We want a small robotic lawn mower for owners of town gardens up to 300 m². It should live outdoors and keep the lawn short by itself inside a buried boundary wire. Plan for 60,000 a year. People carry it to the shed in winter, so keep it under 9 kg and within 600 mm long, 400 wide and 240 high. The lawn height has to be adjustable without tools, at least from 25 to 45 mm, and it must cope with banks of 15° and bumpy turf. Keep the blades at 2,800 rpm for noise.

It has to run on our existing tool battery: 18 V nominal, 2.0 Ah, 0.4 kg, 115 x 71 x 44 mm including the rail tongue, which slides sideways into a shoe. I want an hour of light mowing from a full pack, at about 35 W. The charging station is also fixed. It touches the mower's right side with two contacts, 82 mm apart and 159 mm above the ground, and gives 21 V at a constant 0.5 A. Electronics need IPX4. IEC 60335-2-107 applies, so there must be a stop button on top, the blades must stand still within 2 s, and it has to notice being lifted or tipped. Expect rough handling too: 300 N against the nose at 105 mm height, 200 N on the stop button, 3 N m on the height adjuster and 5 N m at each driven wheel.

We're a plastics moulder with a hand assembly line. Moulds should open straight, with slides only where there's no other way. The line has screwdrivers and small presses, and nobody there should have to shim or adjust anything.

## Design

**What 300 m² and one battery allow**

The pack holds 18 V x 2.0 Ah = 36 Wh, so 35 W lasts 1.03 h. Recharging 2.0 Ah at 0.5 A takes four hours. In a 12-hour day the mower therefore mows for about 2.4 h.

A 180 mm cut at 0.33 m/s covers 0.18 x 0.33 x 3,600 = 214 m²/h, or about 510 m² a day. That is 1.7 times the lawn, enough for a mower that wanders at random. A 220 mm cut would cover more, but it takes more power from a pack that only just makes its hour.

On a 15° bank an 8 kg mower needs 8 x 9.81 x sin 15° = 20 N, plus about 8 N to roll through grass. At a wheel radius of 105 mm that is 28 x 0.105 / 2 = 1.5 N m each.

**Two driven wheels and a caster**

Four driven wheels would grip best. But a gear motor weighs 0.69 kg, so a second pair adds 1.4 kg and saves only about 0.2 kg of caster. That makes 9.2 kg, over the limit. Two large wheels at the rear and a trailing caster under the nose steer by speed difference and put about two thirds of the weight on the driven wheels.

The wheels are 210 across, which fits the height allowed and rolls over rough turf. The cutting disc sits 132 ahead of the axle, between wheels and caster.

**A deck that floats and stays level**

Tying the deck to the body would scalp every hump, so it hangs on arms 125 long. With single arms the deck would tilt by 13.8° between the 20 and 50 mm settings, or 43 mm across the cut. A second pair of links, 35 above the arms, keeps it level.

A follower on the left arm rests on a spiral cam turned by a dial on the flank. The follower sits 80 from the pivot, so 10 mm of cut is 10 x 80 / 125 = 6.4 mm on the cam, one quarter turn. The settings are 20, 30, 40 and 50 mm. The cam only holds the deck up, so a bump can lift it to 56.8.

A 24 mm tube joins the arms, so one cam carries both sides. Arms and links are glass-filled nylon on stainless pins. The deck's weight pulls the links and pushes the arms, so the eyes are set 0.1 off to take up the play.

**Blades that give way**

A rigid bar would take a stone's full blow. Three swinging razor blades fold back instead. Each weighs 3.7 g with its centre at 72 mm, so at 2,800 rpm (293 rad/s) it pulls 0.0037 x 293² x 0.072 = 23 N. Shoulder screws in metal inserts hold that in a moulded nylon disc.

The blades are hardened 420 stainless, ground on both long edges so the disc can run either way. The 50 W motor drives the disc directly: 0.15 N m x 293 = 44 W rated. It has its own sealed cup on the deck. A horseshoe-shaped guard tray surrounds the blades and is open to the front.

**Wheel drives**

Each drive is a bought 15 W brushless motor with a 120:1 planetary gearbox, rated 3 N m with a 5 N m peak against the 1.5 needed. The overhung wheel must not load the gearbox, so a separate 12 mm stainless shaft runs in two 12 x 24 x 6 sealed bearings, 14 apart. With 27 N at the wheel's middle, the outer bearing sees 27 x 34 / 14 = 66 N, far below its static rating of about 1.4 kN.

The shaft's flats would work loose in polypropylene, so each wheel is moulded round a sintered steel hub. Its 22 mm hexagon keeps the pressure in the plastic to about 4.6 MPa at 5 N m. A screw clamps the steel, not the plastic.

**Keeping rain out**

Sealing the outer shell would put a long joint near wet grass. Instead the chassis and upper housing form a closed box, joined 136 above the ground with a foam cord squeezed from 3.6 to 2.4. Solid rubber would bow the rim between screws. The orange shell over it only sheds water and takes knocks.

O-rings and lip seals close the axles, a boot closes the caster's bore, and a membrane vent lets the box breathe. The battery bay is drained, not sealed. A kerb under the rear cover's seam leads water away from the contacts.

**Stopping and sensing**

The stop button carries a magnet in each corner over four Hall sensors. A diagonal pair serves each of two channels, so a press anywhere trips at least one. Either channel shorts the wheel windings, cuts the blade drive and switches in a brake resistor. The caster drops 4 mm when the nose is lifted, and a magnet on its stem reports that. A tilt sensor on the main board notices tipping, and motor current shows collisions.

**Bumps at the nose**

I take a run into a kerb as 200 N on the front skirt, an estimate still to be tested. Its screws sit about 70 above the blow and would see 14 N m. Two buttresses therefore pass the push to the deck's pivot caps, across a 0.7 gap. Gussets back the shell's front bosses against the 300 N higher up.

**How the pieces are made**

At 60,000 a year moulds pay for every large piece:
- Chassis, panels, skirt and tray are PP-GF30, for stiffness.
- Most skin parts in the sun are ASA.
- Most other loaded deck and drive mouldings are PA6-GF30.
- Wheels are PP with a TPE tread moulded on.

Walls are mostly 3 mm with draft, and edges where mould halves shut on each other lean 3.5°. Contacts and blades are stamped, wheel shafts turned, and the caster stem bent from rod.

**Wiring**

The three motors can draw 6 + 2 x 1.5 = 9 A, and the electronics bring it to 9.3, behind a 10 A fuse. One main board sits over the axle, with small boards under the keys and across the nose, where two coils pick up the boundary wire. The blade motor's three leads pass through grommets with slack for the deck's travel. The leads to the top have loops, so it can be lifted while plugged in.

**Assembly and service**

Drives, caster and boards go into the chassis first. The deck is built on the bench and hung in two pockets with one screw each. The left panel slides on with cam and dial. The top is plugged in and screwed from below, then come skirt, right panel, rear cover and battery bay. Wheels and disc go on last. Blades change with one screw each, and the battery comes out through a latched rear door.

**Check against the brief**

- Size: met, about 510 x 358 x 210 within 600 x 400 x 240.
- Mass: met, 8.0 kg, under 9.
- Lawn height: met, 20 to 50 without tools. At 50 only 7 mm of float remains.
- Bumpy turf: to be tested, at 50 above all.
- 300 m²: met on paper at 1.7 passes a day; coverage and keeping inside the wire to be tested.
- 15° bank: torque met, 3 N m rated against 1.5. Grip on wet grass to be tested. Standing still on the bank: missed. The model has no holding brake, so a stopped mower may creep on steep ground. Before release each wheel motor must get a latching brake that holds the mower on 15°, which takes 20 x 0.105 / 2 / 120 = 0.009 N m at the motor, and draws current only to switch, as a steady 1 W would use up all that the pack has over the hour. It must also close when the pack cuts out. Which brake does this, and whether two fit among the leads between the motors, has to be worked out.
- Blade speed: 2,800 rpm met on a fresh pack only. At its rated 3 A the motor needs 293 x 0.05 + 3 x 1 = 17.7 V, more than a low pack gives. A winding for less voltage must be worked out before release.
- One hour: met on paper from a full pack, 1.03 h, a thin margin still to be tested. From a docked charge: missed. The station's 21 V, less about 0.85 V in the blocking diode, leaves 4.03 V a cell, short of full by more than the 3% to spare. The diode must give way to a MOSFET, which isn't in the model yet: at a drop of 0.05 V it would leave 20.95 / 5 = 4.19 V a cell. Near full I count 1% of the charge for each 0.01 V, so a docked charge would then give 1.03 x 0.99 = 1.02 h on paper, also to be tested.
- Station: met; contacts 82 apart at 159.
- Battery: its 115 x 71 x 44 fits the bay; rails and terminals must be checked against your drawing of the pack.
- IPX4: to be tested.
- IEC 60335-2-107: to be tested. I estimate 1.8 s for the blades to stop, a thin margin. A lift by the tail shows only as tilt, which a 15° bank gives too: a rear lift switch has to be worked out.
- 300 N on the nose and 200 N on the button: to be tested. The button bottoms on the housing after 4.2 mm.
- 3 N m on the adjuster: not shown yet. At 15.9 mm radius it puts 189 N on the panel's end stop, 7.3 above its root: 189 x 7.3 / 50 mm³ = 28 MPa in bending, against about 70 for PP-GF30. But the stop's root is sharp in the model: it must get a radius and be tested warm.
- 5 N m at the wheels: met at the hub, 4.6 MPa in the plastic, which yields at about 30; the whole drive to be tested.
- Straight-opening moulds and no adjusting: met, with slides for cross holes and flank features. One cam for two arms lets the deck roll by an estimated 0.3°, under 1 mm across the cut; to be tested.
- Only screwdrivers and small presses: missed. The roller is welded, blade inserts go in hot and magnets are glued; whether you can add these stations is still to be asked.

design.py (build123d, millimetres) builds the pieces and their assembly, and ends with product, the parts list, where each made piece names the folder of its shop programs. Its other words: bodies: what moves as one, the first standing still; joins: how the copies of a body hold; joints: a tree, each at 0 in the pose drawn; after: joints that move first; holds_by: the pair that keeps a setting, or hand, or load; lifted: off the floor for this move; flexible: thin and springy; stops: copies that meet at the end of a range; loops: pins that close a linkage; couples: gears, screws, belts and cables; followers: pushed along until they touch; rolls: how it runs on the floor; springs: their two ends; cables: drawn only; order: each copy with the way it comes from, and how far; show: about six seconds of the product at work; slack: loose by nature, but captive; along: threaded on before the wire is fixed; limbs: a latch, tab or flap that bends as part of its piece; yearly: how many are made in a year; spec: the ratings, loads, sizes and flows of such a product; drives: what moves each axis; unit: two parts of one bought reducer or screw. Part 1 of 4:

FILE: design.py
"""Robot lawn mower for 300 m2: two driven rear wheels, a caster, and a floating deck with three swinging blades.
x runs forward, y to the left, z up; the origin lies on the ground under the middle of the rear axle."""
import functools
import math

from build123d import *

# ---- General
WALL = 3
DRAFT = math.tan(math.radians(1))
RIB_DRAFT = math.tan(math.radians(0.6))
SCREW, PILOT, CLEAR, BOSS = 3.9, 3.1, 4.4, 8            # thread-forming housing screws
SMALL_SCREW, SMALL_PILOT, SMALL_BOSS = 2.9, 2.3, 6      # thread-forming board screws
COVE, ROOT = WALL / 2, WALL / 4                         # radii where the walls of a moulding meet, and at the roots of its ribs and bosses
SIDES = RIGHT, LEFT = (-1, 1)

# ---- Drive wheels
WHEEL_R, TREAD_R, DRUM_R, DRUM_TAPER, CAP_R = 105, 95, 88.5, 0.5, 84
AXLE_Z = WHEEL_R
WHEEL_Y, WHEEL_W = 132, 42                              # inner face, width
LUGS, LUG_ROOT, LUG_TIP = 24, 8, 3.6                    # in each of two staggered rows
CAP_HUB_R, CAP_RISE, SPOKE_W, SPOKE_GAP, SPOKE_ANGLE = 45, 5, 8, 25, 77
CAP_FOOT, CAP_BEAD = 33.5, 35.3                         # along the wheel from its inner face
CAP_GATE, GATE_LAND = (46, 0, 32), 4                    # a flat land on the hidden face that takes the gate, and its diameter
WHEEL_HUB = (14, 35)                                    # along the wheel from its inner face
HUB_HEX, HUB_SPIGOT, HUB_PLAY, HUB_WASHER = 22, 16, 0.1, (5.5, 22, 2)       # the steel hub that takes the shaft's torque and the screw's pull

# ---- Wheel drives
GEAR_D, GEARBOX_L, MOTOR_L, GEAR_RATIO = 42, 46, 38, 120
GEAR_FACE_Y, GEAR_PCD, GEAR_PILOT = 104, 35, 25
PAD_Y, SPIGOT_D = 126, 47                               # the chassis' pad and bore for the axle housing
PAD_SCREWS = [(sx * 28, sz * 14) for sx in SIDES for sz in SIDES]
GEAR_SCREWS = [(GEAR_PCD / 2 * math.cos(math.radians(a)), GEAR_PCD / 2 * math.sin(math.radians(a))) for a in range(45, 360, 90)]
SHAFT_D, SHAFT_FLATS, COLLAR_D, TANG_W, TANG_L = 12, 8, 15.5, 4, 6.5
BEARING_D, BEARING_W = 24, 6                            # 6901-2RS
COLLAR_AT, BEARINGS_AT, CLIP_AT, LIP_SEAL_AT, NOSE_END = 3, (12, 26), 32.1, 34, 39.5   # from the gearbox's face
FLATS_AT, SHAFT_END = WHEEL_Y + WHEEL_HUB[0] - GEAR_FACE_Y, WHEEL_Y + WHEEL_HUB[1] - GEAR_FACE_Y - 1
FLANGE_T, SHAFT_TAP, CLIP_GROOVE = 4, 14, (11.5, 1.1)   # the groove of a DIN 471 circlip
SEAT_D = BEARING_D - 0.04                               # bored after moulding

# ---- Shell: half outlines (x, y) of its lower edge and its two creases, and the crown (x, z)
SHELL_WALL, SHELL_FOOT, SHELL_REAR, SHELL_LIP = 3, 47, 120, 6
SHELL_EDGE = [(80, 175), (140, 175), (200, 175), (270, 174), (315, 167), (345, 152.5), (368, 132), (386, 105), (400, 62), (406, 0)]
LOW_CREASE = [(80, 168.5), (140, 168.5), (200, 168.5), (268, 167), (311, 159.5), (341, 145), (364, 126), (382, 100), (397, 59), (403, 0)]
HIGH_CREASE = [(80, 128, 186), (140, 128, 185), (200, 127.5, 183), (262, 125.5, 178), (297, 121, 173), (324, 112, 167), (344, 98, 163), (358, 78, 160), (370, 45, 157), (375, 0, 156)]
CREASE_Z, CREASE_FALL = 135, 0.049                      # the low crease's height over the axle, and its slope
CROWN = [(60, 188.3), (150, 187), (219, 184.5), (267, 180), (317, 170.5), (375, 156), (420, 142)]
CROWN_FALL = 5.6                                        # across, at 200 from the middle
WING_REAR, LEDGE_Y, LEDGE_Z = 96, 135, 159
SHELL_OPENING = [(60, -LEDGE_Y), (215, -LEDGE_Y), (215, -120), (289, -120), (292, -93, 3), (267, -38, 12), (267, 38, 12), (292, 93, 3), (249, 120, 14), (209, 79, 18), (WING_REAR + 6, 77, 8), (WING_REAR - 4, 87), (60, 87)]
SCOOP_SECTION = [(-180, 127), (-128.5, 139.5, 6), (-118.5, 195), (-180, 195)]
SCOOP_LENGTH = [(122, 190), (154, 129, 14), (380, 120), (380, 190)]
NOSE_NOTCH = [(-128, 36), (128, 36), (92, 97, 14), (-92, 97, 14)]
SHELL_SCREWS = [(129, -143), (129, 143), (282, 133), (366, -24), (366, 24)]
SHELL_EARS = [(10, 17), (10, 17), (13, 20), (10, 20), (10, 20)]                 # reach and width of the lugs under them
SHELL_BORES = (156, 161.5, 160, 154, 154)               # each ends a wall under the skin

# ---- Sealed housing: the chassis and the upper housing meet along RIM
JOINT_Z, FLOOR_Z, TROUGH_Z = 136, 112, 74
RIM_Y = 119.5
RIM = [(358, 0, 300), (355, 70, 60), (343, RIM_Y, 20), (-41, RIM_Y, 8), (-41, 98, 8), (-29.5, 86, 7)]
TUNNEL = [(400, 140), (36, 140), (36, 86, 6), (25, 78, 4)]
GROOVE_W, GROOVE_Z, SEAL_W, SEAL_H, TONGUE_Z = 4.4, 131.5, 3.6, 3.6, 133.9
DOME_D, DOME_Z = 90, 150                                # room for the blade motor
FLARE = [(100, RIM_Y), (119, 134)]                      # the wall that sweeps out ahead of each wheel
FLARE_FOOT, WING_FRONT, WING_WALL = 66, 139, 2.2
REAR_SCREWS = [(-39, y) for y in (-74, -44, 44, 74)]
INNER_SCREWS, INNER_POST_Z = [(302, s * 108.5) for s in SIDES], 146             # outside the deck's arms
NOSE_SCREWS = [(364.5, -48), (367, 0), (364.5, 48)]
END_SCREWS = REAR_SCREWS + NOSE_SCREWS
SIDE_WELL, FRONT_WELL, REAR_WELL = (133, 129.5), (299, 129.5), (-57, 101.5)
WELL_D, WELL_TOP, FRONT_WELL_TOP, REAR_WELL_TOP, COVER_BOSS_Z = 15, 127, 120, 131, 141
DECK_Z, REAR_ROOF_Z = 175, 154                          # the upper housing's top
ROOF = [(-60, 120), (380, 120), (380, 145), (332, 151, 40), (296, 166, 40), (205, DECK_Z, 300), (-60, DECK_Z)]
CORNER_BEVEL = [(292, 169), (325, 140), (400, 140), (400, 200), (292, 200)]      # along each front diagonal
SEAM = [(76, 68, 20), (62, 102, 20), (62, 140), (-120, 140)]
VENT, VENT_D, VENT_Z = (-11, 62), 34, 68
DOME_GROMMET, CUP_GROMMET, GROMMET_D, PHASE_D = (110, 0), (14, 0), 18, 2        # the holes pass the plug on the blade motor's three leads
GUTTER_W, GUTTER_H = 7, 7                               # under the rear cover's seam
CASTER_CONE = (22, 6)                                   # radius and depth

# ---- Rear cover, battery bay
ARCH_R, ARCH_Y, VALLEY_Y, VALLEY_Z, VALLEY_FRONT, VALLEY_BLEND = 94, 123.7, 67, 160, 54, 8
SHUT_OFF = math.tan(math.radians(3.5))                  # the lean of an edge along which a mould's halves shut on each other
PLATEAU_REAR, PLATEAU_Y, PLATEAU_Z = -31, 43, 181
BAY_Z, BAY_Y, BAY_FRONT = 52, 117, 12
DOOR_PIN, DOOR_TOP, DOOR_Y, DOOR_PIN_D = (-79, 58), (-87, 135.5), 112.5, 3
DOOR_RIBS = (-42, -14, 14, 42)
DOOR_STOPS, DOOR_LAP = (-84, -28, 28, 84), 3.5          # the ribs under the rear cover that the door shuts on, and how far they reach down behind it
LATCH_W, LATCH_T, LATCH_FOOT, LATCH_TURN, LATCH_TAB = 24, 1.7, 127.8, -68, -94      # a hairpin spring that ends in a thumb tab
CATCH_X, LATCH_BARB, LATCH_BEND = -84.4, 1.3, 7
BATTERY = (-77, -40, -80, 35, 55.7, 127)                 # x, y and z from and to
RAIL_Y, RAIL_Z, RAIL_H, SHOE_X = (-12, 35), 97, 46, -30
SHOE_SCREWS = [(-26, 81.5), (26, 81.5)]                 # y, z
TERMINALS, TERMINAL_Y = (92, 102, 112), -5              # minus, thermistor, plus
USB, USB_SIZE, REAR_WALL = (47, 84), (15, 7.4), -26.5    # the socket's y and z, its body, and the wall it sits in
STRIP_T, TAB_W = 0.8, 6.3                               # the contacts end in 6.3 x 0.8 push-on tabs (IEC 61210)

# ---- Controls
PLINTH = (94, 222, 43, 22)                              # x from and to, half width, corner
PLINTH_Z, KEYPAD_T = 189.5, 0.5
TERRACE_Y, TERRACE_END, LEDGE_H = 50, 172, 1.5          # the step round the plinth, and the ledge that it falls to
KEYPAD = (98, 170, 39, 15)
KEY_X, KEY_YS, KEY_L, KEY_W = 115, (-21.75, -7.25, 7.25, 21.75), 12, 10.5
KEY_TILT = 6.5                                          # degrees until a key has pressed its switch
DISPLAY_X, DISPLAY_L, DISPLAY_W, DIGIT_PITCH = 144, 19, 50, 12
STOP_X, STOP_L, STOP_W, STOP_FOOT, STOP_TOP, STOP_TRAVEL = 196, 40, 74, 182.6, 196, 4.2
STOP_WELL_Z, DRAIN_W = STOP_FOOT - STOP_TRAVEL, 9.5
STOP_PIN_D, STOP_PIN_Z, STOP_SPRING_Y, STOP_FLOOR = 2, 184.8, 23, 2
STOP_PINS = [STOP_X + k * 3 for k in SIDES]             # at each end
# A magnet in each corner, north pole down, gives 13 mT at its Hall sensor. The mower stops over 20 mT (1.5 mm down) and under 6 mT (a magnet is lost);
# wherever the button is pressed, one corner at least can sink 3 mm
STOP_MAGNETS, STOP_MAGNET_Z = [(STOP_X + k * 14.5, s * 20) for k in SIDES for s in SIDES], 184.1
RAIN, RAIN_PINS = (116.5, -106), [(124, -106), (131, -106)]
ACCESSORY = [(282, 72, 3), (249, 72, 4), (233, 26, 10)]
ACCESSORY_PEGS, ACCESSORY_T = [(256, s * 40) for s in SIDES], 2

# ---- Charging block on the right flank
BLOCK_X, BLOCK_Z, BLOCK_L, BLOCK_H, BLOCK_FACE = 215.5, 159, 145, 36, 139
BLOCK_BAY = [(142, -150), (289.5, -150), (289.5, -110, 3), (214, -110, 8), (195, -96, 8), (142, -96, 3)]
BLOCK_BAY_Z = BLOCK_Z - BLOCK_H / 2 - 0.7
BLOCK_SCREWS, BLOCK_BOSS = [(x, -130) for x in (170, 258)], 12      # from below, outside the seal
BLOCK_GROMMET, WIRE_SEAL_D, WIRE_PITCH = (228, 110), 12, 3.2        # the hole passes the dock lead's plug
HOLDER_X, HOLDER_L, HOLDER_H, HOLDER_SCREWS, HOLDER_BOSS = 214, 125, 25, (198, 230), 11
FINGERS, FINGER_STEPS, STRIP_Z, STRIP_OFFSET = (173, 255), (157, 163, 171), 159, 5
COLLAR_Y, COLLAR_RAMP = 152, (24, 38)                   # the holder's collar round each finger, and its ramp from the middle

# ---- Underside
PANEL_Z, PANEL_Y = 48, 120
PANEL = [(129, PANEL_Y, 2), (371, PANEL_Y, 1), (317, 169.4, 130), (129, 170, 2)]
NOSE = [(407, 0, 300), (397.5, 82, 110), (371.5, 128), (300, 128)]
SKIRT_PROUD, SKIRT_BACK, SKIRT_RIBS, SHELF_Y = 4.5, 10.5, [(394.6, -48), (398.4, 0), (394.6, 48)], 82
SKIRT_END, SKIRT_REAR = 101, 372.6                      # where the skirt's wall ends, and the back of its frame
SKIRT_GATE = (380, -24, WELL_TOP)                       # a post on the shelf that takes the gate
BUTTRESS_Y, BUTTRESS_GAP = (85, 97), 0.3                # behind each end of the skirt's wall, and its gap to the pivot cap
MODULE, MODULE_SCREWS = (302, 369, 54, 81, 92), [(295, 67.5), (376, 67.5)]

# ---- Cutting deck, drawn at the 40 mm setting
CUT_Z, CUT_HEIGHTS, FLOAT_TOP = 40, (20, 30, 40, 50), 56.8      # over a bump the deck rises until it meets the arms
DISC_X, DISC_R, CUT_R, BLADE_R = 132, 73, 90, 63
BLADE_L, BLADE_W, BLADE_T, BLADE_BEVEL = 35, 18, 0.9, 20
BLADE_ANGLES = (70, 190, 310)
CAP_D, CAP_PCD, HUB_D, SPINDLE_D, SPINDLE_FLAT = 45, 29, 40, 8, 3
TRAY_R, TRAY_INNER_R, TRAY_RIM_END, TRAY_FRONT = 116.5, 101, 212, 240
TRAY_ROOF = 16                                          # over the blades
TRAY_TOP = TRAY_ROOF + WALL
MOTOR_D, MOTOR_H, MOTOR_PCD, CUP_PCD = 56, 50, 40, 76
PIVOT_X, ARM_L, ARM_Z, LINK_Z, ARM_Y, ARM_W, EYE_R, PIN_D = 322, 125, 70, 105, 96.5, 13, 6, 6
PIN_X = PIVOT_X - ARM_L
EYE_D, EYE_SHIFT = PIN_D + 0.2, 0.1                     # the deck pulls the links and pushes the arms: their eyes are set so that it hangs level
ARM_EYES, LINK_EYES = (PIN_X - EYE_SHIFT, PIVOT_X + EYE_SHIFT), (-EYE_SHIFT, EYE_SHIFT - ARM_L)
TUBE_X, TUBE_D = PIN_X + 22.5, 24                       # the tube that makes the right arm follow the left one
TUBE_Y, TUBE_Z = ARM_Y + ARM_W / 2 + 0.3, ARM_Z - EYE_R + TUBE_D / 2 + 0.2
LINK_ROOM_Z, FOLLOWER_L = 130, 35
PIVOT_FOOT, PIVOT_SCREW, PIVOT_NOSE_D = 58, (339, 94), 15
DIAL_X, DIAL_Z, DIAL_D, DIAL_FACE, DIAL_BACK, DIAL_WALL = 242, 88, 54, 160, 151, 135
DIAL_FLOOR = DIAL_WALL + 3.7                            # of its recess
DIAL_STEP = 90                                          # degrees from one cutting height to the next
DIAL_LUG, DIAL_COVE = 28, 1.1                           # half the angle of the dial's stop lug, and the radius in its corners
CAM_Y, CAM_SHAFT_D, CAM_END, DETENT_R, BALL_D = (124, 134), 14, 153.5, 25.8, 5
FOLLOWER_Y, FOLLOWER_BOSS, FOLLOWER_BOSS_D = CAM_Y[1] - WALL - 1.2 - FOLLOWER_L, 116, 11.5       # the floor and the mouth of the follower's bore, and its boss

# ---- Caster
CASTER_X, TRAIL, ROLLER_R, ROLLER_W, ROLLER_HUB = 330, 22, 35, 58, 24
STEM_D, STEM_BEND, STEM_CRANK, STEM_ARM_Z, STEM_TOP, AXLE_END = 8, 12, 41, 77, 138, 29
TOWER, BUSH_D, BUSH_L, BUSH_FLANGE, CASTER_DROP = (104, 124), 12, 8, 2, 4
LIFT_MAGNET, BOOT_GRIP = (8, 4), 4
STEM_PINS = (TOWER[0] - BUSH_FLANGE - 3.1, TOWER[1] + BUSH_FLANGE + CASTER_DROP + 3.1)

# ---- Boards (x from and to, half width, underside) and their screws
BOARD_T, BOARD_HOLE = 1.6, 3.2
MAIN_BOARD, MAIN_SCREWS = (-16, 82, 88, 130), [(2, 0), (42, -82), (42, 82), (76, -82), (76, 82)]
DISPLAY_BOARD, DISPLAY_SCREWS = (96, 215, 38, 172.9), [(x, s * y) for x, y in ((101, 18), (130, 33), (165, 33)) for s in SIDES]      # four stand round the keys
SENSOR_BOARD, SENSOR_SCREWS = (286, 320, 78, 133), [(300, s * 42) for s in SIDES]

MAIN_NOTCH = (11, 34)                                   # depth and width: the leads from the trough come up through it
BATTERY_PLUG_Y, POWER_PITCH = -10.5, 3.96               # its mouth is at the notch; JST VH
PHASES = (-POWER_PITCH, 0, POWER_PITCH)                 # the blade motor's leads lie side by side, as in their plug
TOP_PLUGS = {"right wheel": (4, -34), "left wheel": (4, 34), "usb": (13, 19)}
EDGE_PLUGS = {"blade": 45, "sensor": 65, "display": -45, "dock": -60.5, "rain": -70.5}      # along the main board's front edge
DISPLAY_PLUG, SENSOR_PLUG = (181, 0), (293, 22)
HALL_X = SENSOR_BOARD[1] - 3.5


# ================================================================ Drafted forms that the mouldings are built from
RIGHTWARD = Plane.XZ        # outlines in (x, z); heights run toward -y
FORWARD = Plane.YZ          # outlines in (y, z); heights run toward +x


def mirrored(half):
    """The whole outline from its left half."""
    return [*half, *((x, -y, *r) for x, y, *r in reversed(half) if y)]


def on_side(corners, side):
    return [(x, side * y, *r) for x, y, *r in corners]


def oblong(x0, x1, y0, y1, r=0):
    return [(x0, y0, r), (x1, y0, r), (x1, y1, r), (x0, y1, r)]


def hexagon(flats, r=0):
    return [(*polar(flats / math.sqrt(3), a), r) for a in range(0, 360, 60)]


def around(x, y, length, width, r=0):
    return oblong(x - length / 2, x + length / 2, y - width / 2, y + width / 2, r)


def polar(r, degrees, x=0, y=0):
    return x + r * math.cos(math.radians(degrees)), y + r * math.sin(math.radians(degrees))


def corners_of(outline, grow, z):
    """Each corner (x, y, radius) of an outline that has grown: where its arc starts and ends, its centre and its sweep."""
    points = [Vector(c[0], c[1], z) for c in outline]
    hand = math.copysign(1, sum(a.X * b.Y - a.Y * b.X for a, b in zip(points, points[1:] + points[:1])))
    for k, point in enumerate(points):
        a, b = (point - points[k - 1]).normalized(), (points[(k + 1) % len(points)] - point).normalized()
        out_a, out_b = Vector(a.Y, -a.X) * hand, Vector(b.Y, -b.X) * hand
        corner = point + (out_a + out_b) * (grow / (1 + out_a.dot(out_b)))
        turn = math.atan2(a.cross(b).Z, a.dot(b))
        r = max(outline[k][2] + grow * hand * math.copysign(1, turn), 0.3) if outline[k][2:] and outline[k][2] else 0
        reach = r * math.tan(abs(turn) / 2)
        yield corner - a * reach, corner + b * reach, corner - a * reach + Vector(-a.Y, a.X) * math.copysign(r, turn), math.degrees(turn) if r else 0


def edges_of(corners):
    for (start, end, centre, sweep), following in zip(corners, corners[1:] + corners[:1]):
        if sweep:
            yield Edge.make_three_point_arc(start, centre + (start - centre).rotate(Axis.Z, sweep / 2), end)
        if (following[0] - end).length > 1e-5:
            yield Edge.make_line(end, following[0])


def face(outline, grow=0, z=0):
    return Face(Wire(edges_of(list(corners_of(outline, grow, z)))))


def pad(outline, z0, z1, grow0=0, grow1=None, on=Plane.XY, edge=0):
    """An outline raised from z0 to z1 with draft: it has grown by grow0 at z0 and by grow1 at z1. edge rounds the end at z1."""
    if grow1 is None:
        solid = Solid.extrude(face(outline, grow0, z0), (0, 0, z1 - z0))
    else:
        low, high = list(corners_of(outline, grow0, z0)), list(corners_of(outline, grow1, z1))
        faces = [face(outline, grow0, z0), face(outline, grow1, z1)]
        for a, b, next_a, next_b in zip(low, high, low[1:] + low[:1], high[1:] + high[:1]):
            if a[3] and math.hypot(a[2].X - b[2].X, a[2].Y - b[2].Y) < 1e-6:
                faces.append(Face.revolve(Edge.make_line(a[a[3] < 0], b[a[3] < 0]), abs(a[3]), Axis(a[2], (0, 0, 1))))
            elif a[3]:
                faces.append(Face.make_surface_from_curves(next(edges_of([a])), next(edges_of([b]))))
            if (next_a[0] - a[1]).length > 1e-5:
                faces.append(Face(Wire.make_polygon([a[1], next_a[0], next_b[0], b[1]])))
        solid = Solid(Shell(faces))
    if edge:
        solid = solid.fillet(edge, solid.edges().filter_by_position(Axis.Z, z1 - 1e-4, z1 + 1e-4).filter_by(lambda e: e.bounding_box().size.Z < 1e-3)).solid()
    return solid if on is Plane.XY else solid.transform_shape(on.reverse_transform)


def box(x0, x1, y0, y1, z0, z1):
    return pad(oblong(x0, x1, y0, y1), z0, z1)


def across(outline, grow=0, half=200):
    """A side outline (x, z) run across the whole width."""
    return pad(outline, -half, half, grow, on=RIGHTWARD)


def turned(section, x=0, y=0, on=Plane.XY, grow=0):
    """A section (radius, height, corner) turned about the upright through x, y."""
    solid = Solid.revolve(face(section, grow).rotate(Axis.X, 90), 360, Axis.Z).translate((x, y, 0))
    return solid if on is Plane.XY else solid.transform_shape(on.reverse_transform)


def peg(x, y, z0, z1, d0, d1=None, on=Plane.XY):
    """A round post or hole from z0 to z1, d0 across at z0 and d1 at z1."""
    return turned([(0, z0), (d0 / 2, z0), ((d1 or d0) / 2, z1), (0, z1)], x, y, on)


def boss(x, y, tip, root, d=BOSS, on=Plane.XY):
    """A drafted boss, d across at its tip."""
    return peg(x, y, tip, root, d, d + 2 * RIB_DRAFT * abs(root - tip), on)


def bore(x, y, mouth, floor, d=PILOT, on=Plane.XY):
    """A cored hole that narrows from its mouth."""
    return peg(x, y, mouth, floor, d + RIB_DRAFT * min(abs(floor - mouth), 10), d + RIB_DRAFT * (min(abs(floor - mouth), 10) - 2 * abs(floor - mouth)), on)


def rib(start, end, root, tip, thick, on=Plane.XY, corner=0):
    """A drafted rib between two points, thick at its root."""
    step = Vector(end[0] - start[0], end[1] - start[1]).normalized() * thick / 2
    corners = [(p[0] - s * step.Y, p[1] + s * step.X, corner) for p, s in ((start, -1), (end, -1), (end, 1), (start, 1))]
    return pad(corners, root, tip, 0, -RIB_DRAFT * abs(tip - root), on)


def band(outline, z0, z1, width0, width1=None):
    """A wall along an outline."""
    return pad(outline, z0, z1, width0 / 2, width1 and width1 / 2).cut(pad(outline, z0, z1, -width0 / 2, width1 and -width1 / 2))


def well(x, y, mouth, top, t=0, d=WELL_D):
    """The room in a screw well, grown by t; the screw's head bears under its top."""
    return peg(x, y, mouth, top - WALL + t, d + 2 * t, d + 2 * t - 2 * DRAFT * (top - mouth))


def flank(side, z=AXLE_Z, x=0):
    """A plane whose heights run outward on that side, about the point x, z."""
    return Plane((x, 0, z), x_dir=(1, 0, 0), z_dir=(0, side, 0))


def remove(*solids):
    add(list(solids), mode=Mode.SUBTRACT)


def creases(solid, way, where=None):
    """The edges at which two faces meet sharply: on a ridge (way 1) or in a corner (way -1). where picks among them by their middle."""
    first = {}
    for side in solid.faces():
        for edge in side.edges():
            other, run = first.setdefault(edge, (side, edge))
            if other is not side and (where is None or where(run @ 0.5)):
                a, b = other.normal_at(run @ 0.5), side.normal_at(run @ 0.5)
                if a.get_angle(b) > 15 and way * a.cross(b).dot(run % 0.5) > 0:
                    yield run


def coved(solid, radius, where=None):
    """With its inside corners filled."""
    return solid.fillet(radius, list(creases(solid, -1, where))).solid()


def eased(solid, radius, where=None):
    """With its ridges rounded. On the room in a moulding, that fills the moulding's inside corners."""
    return solid.fillet(radius, list(creases(solid, 1, where))).solid()


def level(z):
    return lambda p: abs(p.Z - z) < 0.01


def footed(solid, z, radius=ROOT, way=1):
    """What stands on a flat face at z (way 1) or hangs from it (way -1), with a radius round its foot."""
    plate = box(-500, 500, -500, 500, z - way * 200, z)
    return coved(solid.fuse(plate).solid(), radius, level(z)).cut(plate).solid()


# ================================================================ Shell
def crown(t):
    """All that lies under the shell's crown, t below it."""
    def section(x, z):
        right, left = (Vector(x, s * 200, z - CROWN_FALL) for s in SIDES)
        return Wire([Edge.make_spline([right, Vector(x, 0, z), left]), *Wire.make_polygon([left, (x, 200, 0), (x, -200, 0), right], close=False).edges()])

    ridge = Edge.make_spline([Vector(x, 0, z - t) for x, z in CROWN])
    return Solid.make_loft([section(p.X, p.Z) for p in (ridge @ (k / 12) for k in range(13))])


def shell_loft(t):
    """The shell's upright side and its leaning shoulder, t inside the skin."""
    def inset(points, by):
        whole = [Vector(*p) for p in mirrored(points)]
        ways = [whole[min(k + 1, len(whole) - 1)] - whole[max(k - 1, 0)] for k in range(len(whole))]
        return [p + Vector(w.Y, -w.X).normalized() * by * (1 if 2 < k < len(whole) - 3 else abs(w.X) / math.hypot(w.X, w.Y)) for k, (p, w) in enumerate(zip(whole, ways))]

    def on_slope(low, high, z, fall):
        share = (z - fall * low.X - low.Z) / (high.Z - low.Z + fall * (high.X - low.X))
        return low + (high - low) * share

    def ring(points):
        return Wire([Edge.make_spline(points, parameters=marks), Edge.make_line(points[-1], points[0])])

    steps = [0, *(math.dist(a, b) for a, b in zip(mirrored(SHELL_EDGE), mirrored(SHELL_EDGE)[1:]))]
    marks = [sum(steps[:k + 1]) for k in range(len(steps))]
    foot = inset([(x, y, SHELL_FOOT - t) for x, y in SHELL_EDGE], t)
    low = [Vector(p.X, p.Y, CREASE_Z - 0.3 * t - CREASE_FALL * p.X) for p in inset(LOW_CREASE, 1.03 * t)]
    full = inset(HIGH_CREASE, 1.25 * t - 2.5)               # the shoulder is slightly convex
    middle = [on_slope(a, b, 171, 0.08) for a, b in zip(low, full)]
    top = [on_slope(a, b, 209, 0.1) for a, b in zip(low, inset(HIGH_CREASE, 1.25 * t + 0.5))]
    side, shoulder = Solid.make_loft([ring(foot), ring(low)], True), Solid.make_loft([ring(low), ring(middle), ring(top)])
    joint = Vector(CREASE_FALL, 0, 1).normalized()
    return Solid(Shell([f for f in (*side.faces(), *shoulder.faces()) if abs(f.normal_at().dot(joint)) < 0.9995]))


@functools.cache
def shell_body(t):
    """The solid shell, t inside its skin, with the scoop and the ledge at the charging block."""
    scoop = pad(SCOOP_SECTION, 100, 400, t, on=FORWARD).intersect(across(SCOOP_LENGTH, t))
    return shell_loft(t).intersect(crown(t))[0].cut(scoop[0]).cut(pad(oblong(60, 150, -190, -110), LEDGE_Z - t, 200, 0, 3)).solid()


def shell_gaps():
    """What is open downward: the rear edges, and the notches for the front skirt and the height dial."""
    right = [(60, 30), (SHELL_REAR + 9, 30), (SHELL_REAR + 9, SHELL_FOOT - 0.5), (SHELL_REAR, SHELL_FOOT + 0.5, 5), (SHELL_REAR - 3, 200), (60, 200)]
    left = [*right[:4], (SHELL_REAR - 1.5, 132, 20), (WING_REAR, 180, 10), (WING_REAR - 1, 200), (60, 200)]
    dial = [(DIAL_X - 37, 30), (DIAL_X + 37, 30), (DIAL_X + 32, DIAL_Z + 32, 32), (DIAL_X - 32, DIAL_Z + 32, 32)]
    return [pad(right, 0, 200, on=RIGHTWARD), pad(left, -200, 0, on=RIGHTWARD), pad(NOSE_NOTCH, 350, 480, on=FORWARD), pad(dial, -250, -150, on=RIGHTWARD)]


def shell_openings():
    """What is open upward: the top, and the seat of the charging block with notches for its lugs."""
    seat = oblong(BLOCK_X - BLOCK_L / 2, BLOCK_X + BLOCK_L / 2, BLOCK_Z - BLOCK_H / 2, 230, BLOCK_H / 2)
    return [pad(SHELL_OPENING, 125, 230, -1, 1), pad(seat, 105, 150, 0.9, on=RIGHTWARD), *(pad(oblong(x - 5.2, x + 5.2, y - 5.2, y + 15, 1.5), 125, 145, -0.3, 0.3) for x, y in BLOCK_SCREWS)]


def badge_seat(t):
    """The shallow seat for the maker's badge, grown by t."""
    return pad(oblong(107, 192, 92, 110, 2), 170, 200, t).cut(across([(100, 160), (200, 160), (200, 183.1 - t), (100, 185 - t)]))


@functools.cache
def shell_room():
    """The inside, rounded along the creases, less the lip round the top opening."""
    lip = pad(SHELL_OPENING, 125, 230, 1.5, 3.5).intersect(pad(oblong(60, 400, -100, 150), 150, 200, -2, 2))[0].cut(crown(SHELL_LIP))
    return eased(shell_body(SHELL_WALL), COVE, lambda p: p.Z > SHELL_FOOT and p.X > WING_REAR).cut(lip).solid()


@functools.cache
def make_shell():
    # a gusset ahead of each front boss takes a bump on the nose
    foot = JOINT_Z + WALL + 1
    gussets = [rib((x, y), (x + 40, y), top + 10, foot, 2.2).intersect(across([(x, foot), (x + 3, foot), (x + 40, foot + 25), (x + 40, 200), (x, 200)]))[0] for (x, y), top in zip(SHELL_SCREWS[2:], SHELL_BORES[2:])]
    room = shell_room().cut(badge_seat(2.5)).cut(*(boss(x, y, JOINT_Z + WALL, 200) for x, y in SHELL_SCREWS)).cut(*gussets)
    with BuildPart() as shell:
        add(shell_body(0))
        remove(room)
        for cut in shell_gaps() + shell_openings():
            remove(cut)
        remove(*(bore(x, y, JOINT_Z, z) for (x, y), z in zip(SHELL_SCREWS, SHELL_BORES)))
        remove(badge_seat(0))
    return shell.part


# ================================================================ Upper housing
def plinth(t):
    x0, x1, half, corner = PLINTH
    return pad(oblong(x0, x1, -half, half, corner), 165, PLINTH_Z - t, 10 - 1.1 * t, -1.1 * t + 1, edge=max(2.5 - t, COVE))


def plateau(t, x0, x1):
    return pad(oblong(x0, x1, -PLATEAU_Y, PLATEAU_Y, 22), VALLEY_Z - 5, PLATEAU_Z - t, 10.5 - 1.1 * t, 0.6 - 1.1 * t, edge=max(2 - t, 0))


def terrace(t):
    """The plateau widens round the plinth, and falls away beside the stop button."""
    plan = mirrored([(TERRACE_END + 20, TERRACE_Y), (106, TERRACE_Y, 24), (84, PLATEAU_Y - 2)])
    top = across([(70, 160), (TERRACE_END + 20, 160), (TERRACE_END + 20, PLATEAU_Z - 10), (TERRACE_END, PLATEAU_Z, 10), (70, PLATEAU_Z)], -t)
    return pad(plan, 168, PLATEAU_Z + 1, 4.5 - 1.1 * t, -1.1 * t).intersect(top)[0]


def ledge():
    x0, x1, half, corner = PLINTH
    wider = TERRACE_Y - half
    return pad(oblong(x0 + 50, x1 + wider, -TERRACE_Y, TERRACE_Y, corner + wider), 170, 180, 3.8, 0.8).intersect(across(ROOF, LEDGE_H))[0]


def gutter_kerb():
    """Rain that comes through the seam runs off to the sides along it, far from the battery's contacts."""
    kerb = footed(band(mirrored([(x - GUTTER_W, *rest) for x, *rest in SEAM]), REAR_ROOF_Z - 1, REAR_ROOF_Z + GUTTER_H, 2.2, 1.9), REAR_ROOF_Z)
    return kerb.intersect(pad(oblong(0, 100, -RIM_Y, RIM_Y), REAR_ROOF_Z - 1, REAR_ROOF_Z + GUTTER_H + 1, 1.1, 0.9))[0]


def stop_outline():
    return around(STOP_X, 0, STOP_L, STOP_W, 17)


def accessory_seat(grow, depth):
    """The accessory cover's outline, from depth under the roof upward."""
    return pad(mirrored(ACCESSORY), 150, 190, grow).cut(across(ROOF, -depth)).solid()


def block_bay(t):
    return pad(BLOCK_BAY, 190, BLOCK_BAY_Z - t, t + RIB_DRAFT * (190 - BLOCK_Z), t - RIB_DRAFT * (BLOCK_Z - BLOCK_BAY_Z + t), edge=COVE + t)


def block_outline():
    return around(BLOCK_X, BLOCK_Z, BLOCK_L, BLOCK_H, BLOCK_H / 2)


@functools.cache
def housing_body(t):
    """The solid upper housing, t inside its skin."""
    walls = pad(mirrored(RIM), JOINT_Z - 2 * t, 190, WALL / 2 - t, WALL / 2 - t - DRAFT * (190 - JOINT_Z))
    step = pad(mirrored(SEAM), 200, REAR_ROOF_Z - t, t + 0.8, t, edge=COVE + t)
    body = walls.intersect(across(ROOF, -t))[0].cut(*(across(CORNER_BEVEL, t, 300).rotate(Axis.Z, s * 45) for s in SIDES))
    body = body.fuse(plateau(t, 30, 130)).fuse(terrace(t)).cut(step, block_bay(t)).solid()
    body = (eased(body, COVE, lambda p: p.Z > JOINT_Z) if t else body.fuse(ledge())).fuse(plinth(t))
    rain = pad(around(RAIN[0], RAIN[1], 47, 19, 9.5), DECK_Z - 0.8 - t, 185, t)
    stop_well = pad(stop_outline(), 200, STOP_WELL_Z - t * STOP_FLOOR / WALL, 1.2 + t, 0.5 + t, edge=0.5 + t / 2)
    return body.cut(footed(stop_well, PLINTH_Z - t, COVE, -1) if t else stop_well, rain, accessory_seat(0.3 + t, ACCESSORY_T + t)).solid()


def housing_wing(side, t):
    """The hood that sweeps out ahead of a wheel and meets the shell."""
    (x0, y0), (x1, y1) = FLARE
    r = t and t + COVE
    plan = on_side([(x0 - 3, y0 - 0.6, r), (x1, y1, 6), (WING_FRONT, y1, r or 2), (WING_FRONT, y0 - 0.6, r)], side)
    slope = [(y0 - 2, 120), (y1 + 5, 120), (y1 + 5, LEDGE_Z - 4), (y0, DECK_Z - 0.4, r), *([] if t else [(y0 - 2, DECK_Z - 0.4)])]
    return pad(plan, JOINT_Z - t, 190, -t, -t - 0.9).intersect(pad([(side * y, *rest) for y, *rest in slope], 80, 160, -t, on=FORWARD))[0]


def stop_holes(side, reach=60):
    """The holes for the pins that keep the stop button in its well, and the window that drains the well."""
    on = flank(side, 0, STOP_X)
    drain = pad(around(0, -side * (STOP_WELL_Z + 1.5), DRAIN_W - 1, 3.2, 0.5), STOP_W / 2 - 3, reach, 0, 0.01 * (reach - STOP_W / 2), on)
    return [*(peg(x - STOP_X, -side * STOP_PIN_Z, STOP_W / 2 - 3, reach, STOP_PIN_D - 0.02, on=on) for x in STOP_PINS), drain]


def wire_hole(reach=115):
    """Through the wall behind the charging block."""
    x, y = BLOCK_GROMMET
    return peg(x, BLOCK_Z, y - 4, reach, WIRE_SEAL_D, on=RIGHTWARD)


def ear(x, y, z0, z1, reach=9, width=BOSS + 1):
    """A lug that ties the screw at x, y to the nearest wall of the housing."""
    nose, draft = BOSS / 2 + 0.5, 0.06 if z1 - z0 > WALL else None
    if x < 0 or x > 350:
        return pad(oblong(*sorted((x + math.copysign(nose, x), x - math.copysign(reach, x))), y - width / 2, y + width / 2, 1), z0, z1, 0, draft)
    return pad(oblong(x - width / 2, x + width / 2, *sorted((y + math.copysign(nose, y), y - math.copysign(reach, y))), 1), z0, z1, 0, draft)


def closing_screws():
    return [*END_SCREWS, *((SIDE_WELL[0], s * SIDE_WELL[1]) for s in SIDES)]


@functools.cache
def make_upper_housing():
    board_top = DISPLAY_BOARD[3] + BOARD_T
    posts = [*(boss(x, y, INNER_POST_Z, 180) for x, y in INNER_SCREWS),
             *(footed(boss(x, y, board_top, 195, SMALL_BOSS), PLINTH_Z - WALL, ROOT, -1) for x, y in DISPLAY_SCREWS),
             *(boss(x, y, DECK_Z - 8, 180, 6.5) for x, y in RAIN_PINS),
             *(boss(x, y, 159, 180, 9) for x, y in ACCESSORY_PEGS),
             *(rib((STOP_X, s * (STOP_W / 2 + 1.5)), (STOP_X, s * 55), 190, STOP_WELL_Z - STOP_FLOOR - 0.3, DRAIN_W + 5) for s in SIDES)]
    room = housing_body(WALL).cut(*posts)
    wall_foot = footed(pad(mirrored(RIM), JOINT_Z, JOINT_Z + 8, WALL / 2 - 0.02, WALL / 2 - 0.2), JOINT_Z + WALL, COVE)
    # a fence closes the back of the charging block where the roof falls away
    fence = block_bay(WALL - 0.3).cut(block_bay(0)).intersect(pad(block_outline(), 90, 111, -1.2, on=RIGHTWARD))[0].cut(box(100, 216, -150, 0, 100, 200), box(100, 300, -150, 0, 100, BLOCK_Z + 2))
    body = housing_body(0).fuse(fence, *(housing_wing(s, 0) for s in SIDES)).solid()
    # radii at the feet of terrace and plinth, behind the fence, and ahead of the left hood
    body = coved(body, ROOT, lambda p: (level(DECK_Z)(p) or level(PLATEAU_Z)(p)) and abs(p.Y) < TERRACE_Y + 5 and p.X < TERRACE_END + 15)
    body = coved(body, ROOT, lambda p: abs(p.Y + BLOCK_GROMMET[1] - WALL) < 0.5 and p.X > BLOCK_X + 0.5 and p.Z > BLOCK_Z)
    body = coved(body, ROOT, lambda p: abs(p.X - WING_FRONT) < 1 and p.Y > RIM_Y)
    with BuildPart() as housing:
        add(body)
        remove(*(housing_wing(s, WING_WALL).cut(boss(SIDE_WELL[0], s * SIDE_WELL[1], JOINT_Z, 175, BOSS + 1)) for s in SIDES))
        ears = [*(ear(x, y, JOINT_Z, JOINT_Z + WALL) for x, y in END_SCREWS), *(ear(x, y, JOINT_Z, JOINT_Z + WALL, *size) for (x, y), size in zip(SHELL_SCREWS, SHELL_EARS))]
        add([*ears, *(root for lug in ears for root in lug.translate((0, 0, WALL)).intersect(wall_foot) or ())])
        add([ear(x, y, JOINT_Z, BLOCK_BAY_Z - 0.4, 11).fuse(boss(x, y, BLOCK_BAY_Z + 2, JOINT_Z + 1).cut(block_body(0))) for x, y in BLOCK_SCREWS])
        add([boss(x, y, JOINT_Z + 12, JOINT_Z, BOSS - 0.4) for x, y in END_SCREWS])
        add(gutter_kerb())
        remove(room)
        add(band(mirrored(RIM), TONGUE_Z, JOINT_Z, WALL - 0.2))
        remove(*(bore(x, y, JOINT_Z, JOINT_Z + 12) for x, y in END_SCREWS), *(bore(SIDE_WELL[0], s * SIDE_WELL[1], JOINT_Z, JOINT_Z + 23) for s in SIDES),
               *(peg(x, y, JOINT_Z, JOINT_Z + WALL, CLEAR) for x, y in SHELL_SCREWS), *(bore(x, y, JOINT_Z, JOINT_Z + 8, CLEAR) for x, y in BLOCK_SCREWS),
               *(bore(x, y, INNER_POST_Z, INNER_POST_Z + 13) for x, y in INNER_SCREWS),
               *(bore(x, y, board_top, board_top + 11.5, SMALL_PILOT) for x, y in DISPLAY_SCREWS))
        # keypad: its seat, the holes of the keys and the display's window
        x0, x1, half, corner = KEYPAD
        remove(pad(oblong(x0, x1, -half, half, corner), PLINTH_Z - KEYPAD_T, 195, 0.3),
               *(pad(around(KEY_X, y, KEY_L, KEY_W, 2), 186, 195, 0.2) for y in KEY_YS),
               pad(around(DISPLAY_X, 0, DISPLAY_L, DISPLAY_W, 1), 186, 195, 0.5),
               pad(around(DISPLAY_X, 0, DISPLAY_L + 6, DISPLAY_W + 6, 2), PLINTH_Z - KEYPAD_T - 1, 195, 0.2))
        # stop button: pegs for its springs, holes for its pins, a notch round each drain
        add([boss(STOP_X, s * STOP_SPRING_Y, STOP_WELL_Z + 7, STOP_WELL_Z - 1, 4) for s in SIDES])
        remove(*(hole for s in SIDES for hole in stop_holes(s)))
        remove(*(pad(around(STOP_X, s * 51.7, DRAIN_W, 14), STOP_WELL_Z - 0.2, 195, 0, 0.2) for s in SIDES))
        # rain sensor: a rim round the cup for its pins
        cup = around(sum(x for x, _ in RAIN_PINS) / 2, RAIN[1], 18, 11, 4)
        add(pad(cup, DECK_Z - 1, DECK_Z + 0.3, 1.9, 1.5))
        remove(pad(cup, DECK_Z - 1.8, DECK_Z + 1, 0, 0.3), *(peg(x, y, 160, 180, 3.15) for x, y in RAIN_PINS))
        remove(*(peg(x, y, 161, 180, 5) for x, y in ACCESSORY_PEGS), wire_hole())
        # under the shell, the seat of the accessory cover is relieved for that cover's gate
        remove(pad(around(ACCESSORY[0][0], 0, 2.6, 8, 1), 160, 180, -0.1, 0.2).cut(across(ROOF, -ACCESSORY_T)))
        # a bevel along the back of the charging block's bay
        remove(pad(BLOCK_BAY, DECK_Z - 2.5, DECK_Z + 0.5, 0, 3).intersect(pad(oblong(143, 215, -112, -85), 170, 180, -0.2, 0.2))[0])
    return housing.part


# ================================================================ Rear cover
@functools.cache
def cover_body(t):
    """The solid rear cover, t inside its skin: two wheel arches with a valley and a plateau between them."""
    arch = turned([(0, -ARCH_Y - 3.3 + t), (ARCH_R - t, -ARCH_Y + t, max(4 - t, COVE)), (ARCH_R - t, ARCH_Y - t, max(4 - t, COVE)), (0, ARCH_Y + 3.3 - t)], 0, AXLE_Z, RIGHTWARD)
    body = arch.fuse(box(30, 100, -112, 112, 120, DECK_Z - t))
    slopes = pad(oblong(-160, VALLEY_FRONT, -VALLEY_Y, VALLEY_Y, 24), VALLEY_Z - 20, 203, -15 + 1.25 * t, 32 + 1.25 * t)
    floor = across([(120, VALLEY_Z), (-76.5, VALLEY_Z, 14), (-105, VALLEY_Z - 34), (-170, VALLEY_Z - 34), (-170, 220), (120, 220)], t)
    valley = slopes.intersect(floor)[0]
    foot = [e for e in valley.edges() if e.bounding_box().max.Z < VALLEY_Z + 0.1 and e.center().X > -120 and (abs(e.center().Y) > 1 or e.center().X > 0) and e.center().Z > VALLEY_Z - 19]
    body, ridge = body.cut(valley.fillet(VALLEY_BLEND + t, foot)).solid(), plateau(t, PLATEAU_REAR, 130)
    if t < WALL:
        return coved(body.fuse(ridge).solid(), COVE + t, lambda p: abs(p.Y) < VALLEY_Y and p.X < VALLEY_FRONT + 8)
    return eased(body, COVE, lambda p: p.X < 0).fuse(eased(ridge, COVE, level(PLATEAU_Z - t))).solid()


def cover_plan():
    """Behind the seam and over the chassis' rim. The cover's front edge leans back for the mould's shut-off"""
    return pad(mirrored(SEAM), JOINT_Z, 210, *(SHUT_OFF * (DECK_Z + WALL - z) - 0.6 for z in (JOINT_Z, 210)))


def door_stops():
    """Ribs under the cover's rear edge, whose backs lean with the shut door."""
    tip, root, back = DOOR_TOP[1] - DOOR_LAP, JOINT_Z + 14, WALL / 2 + 0.1
    door = across([(-120, tip - 1), (door_x(tip - 1) + back, tip - 1), (door_x(JOINT_Z) + back, JOINT_Z, 0.4), (-120, JOINT_Z)])
    return [rib((DOOR_TOP[0], y), (DOOR_TOP[0] + 7.5, y), root, tip, 2).cut(door) for y in DOOR_STOPS]


@functools.cache
def make_rear_cover():
    screws = [(REAR_WELL[0], s * REAR_WELL[1]) for s in SIDES]
    catch = pad(oblong(CATCH_X - 5, CATCH_X, -LATCH_W, LATCH_W), JOINT_Z - 1, JOINT_Z + 9, 0, 0.15)       # an upright land for the door's barb
    stops = door_stops()
    room = cover_body(WALL).cut(catch, *stops, *(boss(x, y, COVER_BOSS_Z, 200) for x, y in screws))
    with BuildPart() as cover:
        add(cover_body(0))
        remove(room)
        add(cover_plan().fuse(*stops), mode=Mode.INTERSECT)
        remove(*(bore(x, y, COVER_BOSS_Z, COVER_BOSS_Z + 32.5) for x, y in screws))
        remove(pad(oblong(-17, 7, 54, 66, 3), VALLEY_Z - 1, VALLEY_Z + 4, 0, 0.15))      # thumb recess
    return cover.part


# ================================================================ Controls
def stop_body(t):
    return pad(stop_outline(), STOP_FOOT - t, STOP_TOP - t, -t, -t - 0.5, edge=3 - t)


def stop_slots(side, reach=STOP_W):
    """The slots in which that end of the button rides on its pins."""
    foot = STOP_PIN_Z - STOP_PIN_D / 2
    return [pad(oblong(x - 1.6, x + 1.6, foot, foot + STOP_PIN_D + STOP_TRAVEL + 0.2, 0.4), -side * (STOP_W / 2 - 3), -side * reach, on=RIGHTWARD) for x in STOP_PINS]


def make_stop_button():
    under = STOP_TOP - 2
    with BuildPart() as button:
        add(stop_body(0))
        remove(stop_body(2).cut(*(boss(x, y, STOP_MAGNET_Z, STOP_TOP, 9) for x, y in STOP_MAGNETS)))
        remove(*(slot for s in SIDES for slot in stop_slots(s)))
        remove(*(peg(x, y, STOP_FOOT, STOP_MAGNET_Z + 3, 6.3, 6.15) for x, y in STOP_MAGNETS), *(bore(x, y, STOP_FOOT, under, 4.6) for x, y in STOP_MAGNETS))
        add([boss(STOP_X, s * STOP_SPRING_Y, under - 3, under + 1, 10.5).cut(peg(STOP_X, s * STOP_SPRING_Y, under - 3, under, 7.6)) for s in SIDES])
    return button.part


def make_keypad():
    x0, x1, half, corner = KEYPAD
    with BuildPart() as keypad:
        with BuildSketch():
            with Locations(((x0 + x1) / 2, 0)):
                RectangleRounded(x1 - x0, 2 * half, corner)
            with Locations(*((KEY_X, y) for y in KEY_YS)):
                RectangleRounded(KEY_L + 0.4, KEY_W + 0.4, 2.2, mode=Mode.SUBTRACT)
            with Locations((DISPLAY_X, 0)):
                RectangleRounded(DISPLAY_L, DISPLAY_W, 1.5, mode=Mode.SUBTRACT)
        extrude(amount=KEYPAD_T)
    return keypad.part


def make_display_window():
    with BuildPart() as window:
        with BuildSketch():
            RectangleRounded(DISPLAY_L + 6, DISPLAY_W + 6, 2)
        extrude(amount=1)
    return window.part


def key_mat_body(t):
    """The solid mat, t inside its skirt; the web round the keys is 0.4 as thick."""
    return pad(around(KEY_X, 0, 21, 62, 3), DISPLAY_BOARD[3] + BOARD_T - t, PLINTH_Z - WALL - 0.4 * t, -t, -t - 0.25)


def make_key_mat():
    """Four keys on a skirt; the display board presses its bead against the housing."""
    top, switch_top = PLINTH_Z - WALL, DISPLAY_BOARD[3] + BOARD_T + 5.5
    with BuildPart() as mat:
        add(key_mat_body(0))
        remove(key_mat_body(2))
        add(band(around(KEY_X, 0, 18.6, 59.6, 1.8), top - 0.3, top + 0.4, 1.2, 0.6))
        add([pad(around(KEY_X, y, KEY_L, KEY_W, 2), top - 0.5, PLINTH_Z + 0.7, 0, -0.1, edge=0.5) for y in KEY_YS])
        add([boss(KEY_X, y, switch_top, top - 0.5, 4) for y in KEY_YS])
    return mat.part


def make_accessory_cover():
    with BuildPart() as cover:
        add(accessory_seat(0, ACCESSORY_T).intersect(across(ROOF))[0])
        add([peg(x, y, 162, 169, 4.6, 4.75) for x, y in ACCESSORY_PEGS])
        add([pad(around(x, y, *size), 162, 169, -0.07, 0.05) for x, y in ACCESSORY_PEGS for size in ((5.15, 0.8), (0.8, 5.15))])      # crush ribs
        remove(*(bore(x, y, 162, 167.8, 2.2) for x, y in ACCESSORY_PEGS))
        remove(box(ACCESSORY[2][0] - 1, ACCESSORY[2][0] + 1.5, -5, 5, 160, 180))    # pry notch
    return cover.part


RAIN_TAIL_D, RAIN_PIN_L = 2.36, 17          # the tail takes a 0.093 inch crimp socket contact
RAIN_PIN = [(0, -RAIN_PIN_L), (0.8, -RAIN_PIN_L), (RAIN_TAIL_D / 2, 0.7 - RAIN_PIN_L), (RAIN_TAIL_D / 2, -8), (1.5, -7), (1.5, 0), (1.9, 0), (1.9, 1.8, 1.2), (0, 1.8)]


def make_rain_pin():
    with BuildPart() as pin:
        add(turned(RAIN_PIN))
    return pin.part

# ================================================================ Charging block
def block_body(t):
    body = pad(block_outline(), 90 - t, BLOCK_FACE + 1 - t, 0.3 - t, -0.5 - t, RIGHTWARD, edge=4 - t)
    return body.cut(pad(around(HOLDER_X, BLOCK_Z, HOLDER_L, HOLDER_H, HOLDER_H / 2), BLOCK_FACE - t, 150, 0.3 + t, on=RIGHTWARD)) if not t else body


def block_cups(t):
    return [peg(x, BLOCK_Z, BLOCK_FACE - HOLDER_BOSS - t, BLOCK_FACE, BOSS + 0.4 + 2 * t, BOSS + 0.7 + 2 * t, RIGHTWARD) for x in HOLDER_SCREWS]


def block_bores():
    return [bore(x, y, BLOCK_BAY_Z, BLOCK_BAY_Z + BLOCK_BOSS - 2) for x, y in BLOCK_SCREWS]


def block_cores(t=0):
    """Behind the holder, they thin the screws' bosses."""
    return [peg(x, BLOCK_Z - HOLDER_H / 2 + 2.2, 4 - y - t, BLOCK_FACE + 1, 3.2 + 2 * t, 3.4 + 2 * t, RIGHTWARD) for x, y in BLOCK_SCREWS]


def make_charging_block():
    bosses = [pad(oblong(x - 3.6, x + 3.6, BLOCK_BAY_Z, BLOCK_BAY_Z + BLOCK_BOSS, 2), -y - 3.8, BLOCK_FACE, 0, 0.15, RIGHTWARD) for x, y in BLOCK_SCREWS]
    with BuildPart() as block:
        add(block_body(0))
        remove(block_body(3).cut(*block_cups(WALL), *bosses))
        add(block_bay(0), mode=Mode.INTERSECT)
        remove(*block_cups(0), *block_bores(), *block_cores(), peg(HOLDER_X, BLOCK_Z, BLOCK_FACE - 4, BLOCK_FACE + 1, GATE_LAND + 2, on=RIGHTWARD),
               *(peg(x, BLOCK_Z, BLOCK_FACE - 1, BLOCK_FACE, BOSS + 0.4, BOSS + 2, RIGHTWARD) for x in HOLDER_SCREWS),
               *(peg(x, BLOCK_Z, BLOCK_FACE - HOLDER_BOSS - 3, BLOCK_FACE - HOLDER_BOSS + 1, CLEAR, on=RIGHTWARD) for x in HOLDER_SCREWS),
               *(peg(x + STRIP_OFFSET, BLOCK_Z, BLOCK_FACE - 4, BLOCK_FACE + 1, 11, on=RIGHTWARD) for x in FINGERS))
    return block.part


def finger(x, t):
    """A contact finger in three steps, t inside its skin."""
    base, middle, tip = FINGER_STEPS
    steps = [pad(around(x, BLOCK_Z, 40, 22, 9), BLOCK_FACE + 1 - 2 * t, base - t, -t, -t - 1, RIGHTWARD, edge=2.2 - t),
             pad(around(x + 0.5, BLOCK_Z, 34, 14, 5), base - 3, middle - t, -t, -t - 0.3, RIGHTWARD, edge=t / 2),
             pad(around(x + 1, STRIP_Z - 3, 31, 6, 2.2), middle - 3, tip - t, -t, -t - 0.2, RIGHTWARD)]
    return steps[0].fuse(*steps[1:])


def make_charging_holder():
    near, far = COLLAR_RAMP
    waist = [(HOLDER_X + k * x, -y, r) for k in SIDES for x, y, r in ((far + 2, COLLAR_Y + 1.3, 0), (near, BLOCK_FACE + 4, 6))[::-k]]
    with BuildPart() as holder:
        add(pad(around(HOLDER_X, BLOCK_Z, HOLDER_L, HOLDER_H, HOLDER_H / 2), BLOCK_FACE, COLLAR_Y, 0, -0.26, RIGHTWARD, edge=0.8))
        remove(pad(waist, BLOCK_Z - HOLDER_H, BLOCK_Z + HOLDER_H))
        add([finger(x, 0) for x in FINGERS])
        # two bosses for its screws, and between them a post that takes the gate
        add([RIGHTWARD.location * footed(boss(x, BLOCK_Z, BLOCK_FACE - HOLDER_BOSS, BLOCK_FACE + 1, d), BLOCK_FACE, ROOT, -1) for x, d in (*((x, BOSS) for x in HOLDER_SCREWS), (HOLDER_X, GATE_LAND))])
        remove(*(finger(x, 1.8) for x in FINGERS), *(bore(x, BLOCK_Z, BLOCK_FACE - HOLDER_BOSS, BLOCK_FACE + 1.2, on=RIGHTWARD) for x in HOLDER_SCREWS))
        remove(*(box(x + STRIP_OFFSET - TAB_W / 2 - 0.1, x + STRIP_OFFSET + TAB_W / 2 + 0.1, -FINGER_STEPS[1] - 0.1, -FINGER_STEPS[1] + 2.5, STRIP_Z, STRIP_Z + STRIP_T + 0.2) for x in FINGERS))
    return holder.part


STRIP_HEAD = FINGER_STEPS[2] - FINGER_STEPS[1]
STRIP_FLAT = [(-TAB_W / 2, 17, 1), (-TAB_W / 2, 0), (-6, 0, 1), (-12, -STRIP_HEAD + 1.5), (-12, -STRIP_HEAD), (11, -STRIP_HEAD), (11, 0, 1), (TAB_W / 2, 0), (TAB_W / 2, 17, 1)]
STRIP_LIP = 2.5


def make_charging_strip():
    """Lies on the finger's tip and is bent down over it; its tab passes through the finger."""
    with BuildPart() as strip:
        add(pad(STRIP_FLAT, 0, STRIP_T))
        with BuildSketch(Plane.YZ.offset(-12)):
            with Locations((-STRIP_HEAD, -STRIP_T)):
                Circle(2 * STRIP_T)
                Circle(STRIP_T, mode=Mode.SUBTRACT)
                Rectangle(3, 3, align=(Align.MAX, Align.MIN), mode=Mode.INTERSECT)
            with Locations((-STRIP_HEAD - STRIP_T, -STRIP_T)):
                Rectangle(STRIP_T, STRIP_LIP, align=(Align.MAX, Align.MAX))
        extrude(amount=23)
    return strip.part


# ================================================================ Drive wheel (z runs outward from its inner face)
def make_tread():
    middle = WHEEL_W / 2
    lug = [(TREAD_R - 2, -LUG_ROOT / 2 - 0.5), (WHEEL_R, -LUG_TIP / 2, 1), (WHEEL_R, LUG_TIP / 2, 1), (TREAD_R - 2, LUG_ROOT / 2 + 0.5)]
    with BuildPart() as tread:
        add(turned([(DRUM_R - DRUM_TAPER, 0), (TREAD_R - 0.4, 0, 1), (TREAD_R, middle), (TREAD_R - 0.4, WHEEL_W, 1), (DRUM_R, WHEEL_W)]))
        add([pad(lug, middle, end, 0, -0.3).rotate(Axis.Z, (k + stagger) * 360 / LUGS) for k in range(LUGS) for end, stagger in ((WHEEL_W, 0), (0, 0.5))])
    return tread.part


def double_d(d, flats, z0, z1):
    return peg(0, 0, z0, z1, d).intersect(box(-d, d, -flats / 2, flats / 2, z0, z1))[0]


def hub_blank():
    foot, top = WHEEL_HUB
    return [pad(hexagon(HUB_HEX, 1.5), foot, top - WALL), peg(0, 0, top - WALL, top, HUB_SPIGOT)]


def make_wheel_hub():
    """The wheel is moulded round it. Its hexagon drives the wheel; the screw clamps it against the shaft's shoulder, so that the plastic carries no preload."""
    foot, top = WHEEL_HUB
    with BuildPart() as hub:
        add(hub_blank())
        remove(double_d(SHAFT_D + HUB_PLAY, SHAFT_FLATS + HUB_PLAY, foot - 1, top + 1))
    return hub.part


def make_wheel():
    """A drum whose inner face is dished over the axle housing; a bead in its mouth holds the cap."""
    foot, top = WHEEL_HUB
    inner = CAP_R + 0.3
    with BuildPart() as wheel:
        add(turned([(0, foot), (18, foot), (46, 0), (DRUM_R - DRUM_TAPER, 0), (DRUM_R, WHEEL_W), (inner, WHEEL_W), (inner - 0.5, CAP_BEAD + 1.9), (inner + 0.15, CAP_BEAD),
                    (inner - 0.25, 3.2, 2), (47, 3.2), (19, foot + 3.2), (15.3, foot + 3.2), (15, top), (0, top)]))
        add([rib((13.5, 0), (inner + 2, 0), 2, 29, 2.6).cut(turned([(0, 0), (46, 0), (46, 1.5), (18.5, foot + 1.5), (0, foot + 1.5)])).rotate(Axis.Z, a) for a in range(0, 360, 40)])
        add([rib((CAP_R - 3.5, 0), (inner + 2, 0), 28, CAP_FOOT - 0.1, 2).rotate(Axis.Z, a) for a in range(0, 360, 40)])       # seats for the cap
        remove(*hub_blank())
        remove(*(pad(around(80, 0, 3, 16, 1.5), -1, 4).rotate(Axis.Z, a) for a in (20, 140, 260)))      # drain slots
    return wheel.part


@functools.cache
def cap_body(t):
    """The solid wheel cap, t inside its face: a shallow dome with three double spokes."""
    top = WHEEL_W + CAP_RISE - t
    dome = turned([(0, WHEEL_W - 9 - 3 * t - 6), (CAP_R - 0.1 - t, WHEEL_W - 9 - 3 * t - 6), (CAP_R - 0.4 - t, WHEEL_W + 0.3 - t), (CAP_HUB_R - 5, top, 60), (34, top), (31, top - 1), (0, top - 0.5)])
    floor = turned([(30, top - 16), (CAP_R + 6, top - 0.8), (CAP_R + 6, 60), (30, 60)])
    half, clear = SPOKE_GAP / 2, SPOKE_GAP / 2 + SPOKE_W
    slot = oblong(CAP_HUB_R - 1, 100, -half, half, 4)
    root = math.degrees(math.asin(clear / CAP_HUB_R))
    far = math.degrees(math.asin((clear + 1) / 100))
    bay = [(*polar(CAP_HUB_R, root), 4), polar(100, far), polar(130, 60), polar(100, 120 - far), (*polar(CAP_HUB_R, 120 - root), 4), (*polar(CAP_HUB_R + 7.5, 60), 40)]
    pockets = [pad(shape, 25, 55, t - 1.2, t + 0.6).intersect(floor)[0] for shape in (slot, bay)]
    return dome.cut(*(p.rotate(Axis.Z, a) for p in pockets for a in (0, 120, 240))).solid()


def make_wheel_cap():
    with BuildPart() as cap:
        add(cap_body(0))
        remove(cap_body(2))
        remove(turned([(CAP_R - 4, 0), (CAP_R + 2, 0), (CAP_R + 2, CAP_FOOT), (CAP_R - 4, CAP_FOOT)]))
        add(turned([(CAP_R - 1, CAP_FOOT), (CAP_R - 0.15, CAP_FOOT), (CAP_R + 0.35, CAP_BEAD - 1.1), (CAP_R + 0.35, CAP_BEAD), (CAP_R - 1, CAP_BEAD + 4)]))     # the bead that snaps behind the wheel's
        add(boss(*CAP_GATE, CAP_FOOT + 1, GATE_LAND))
    return cap.part
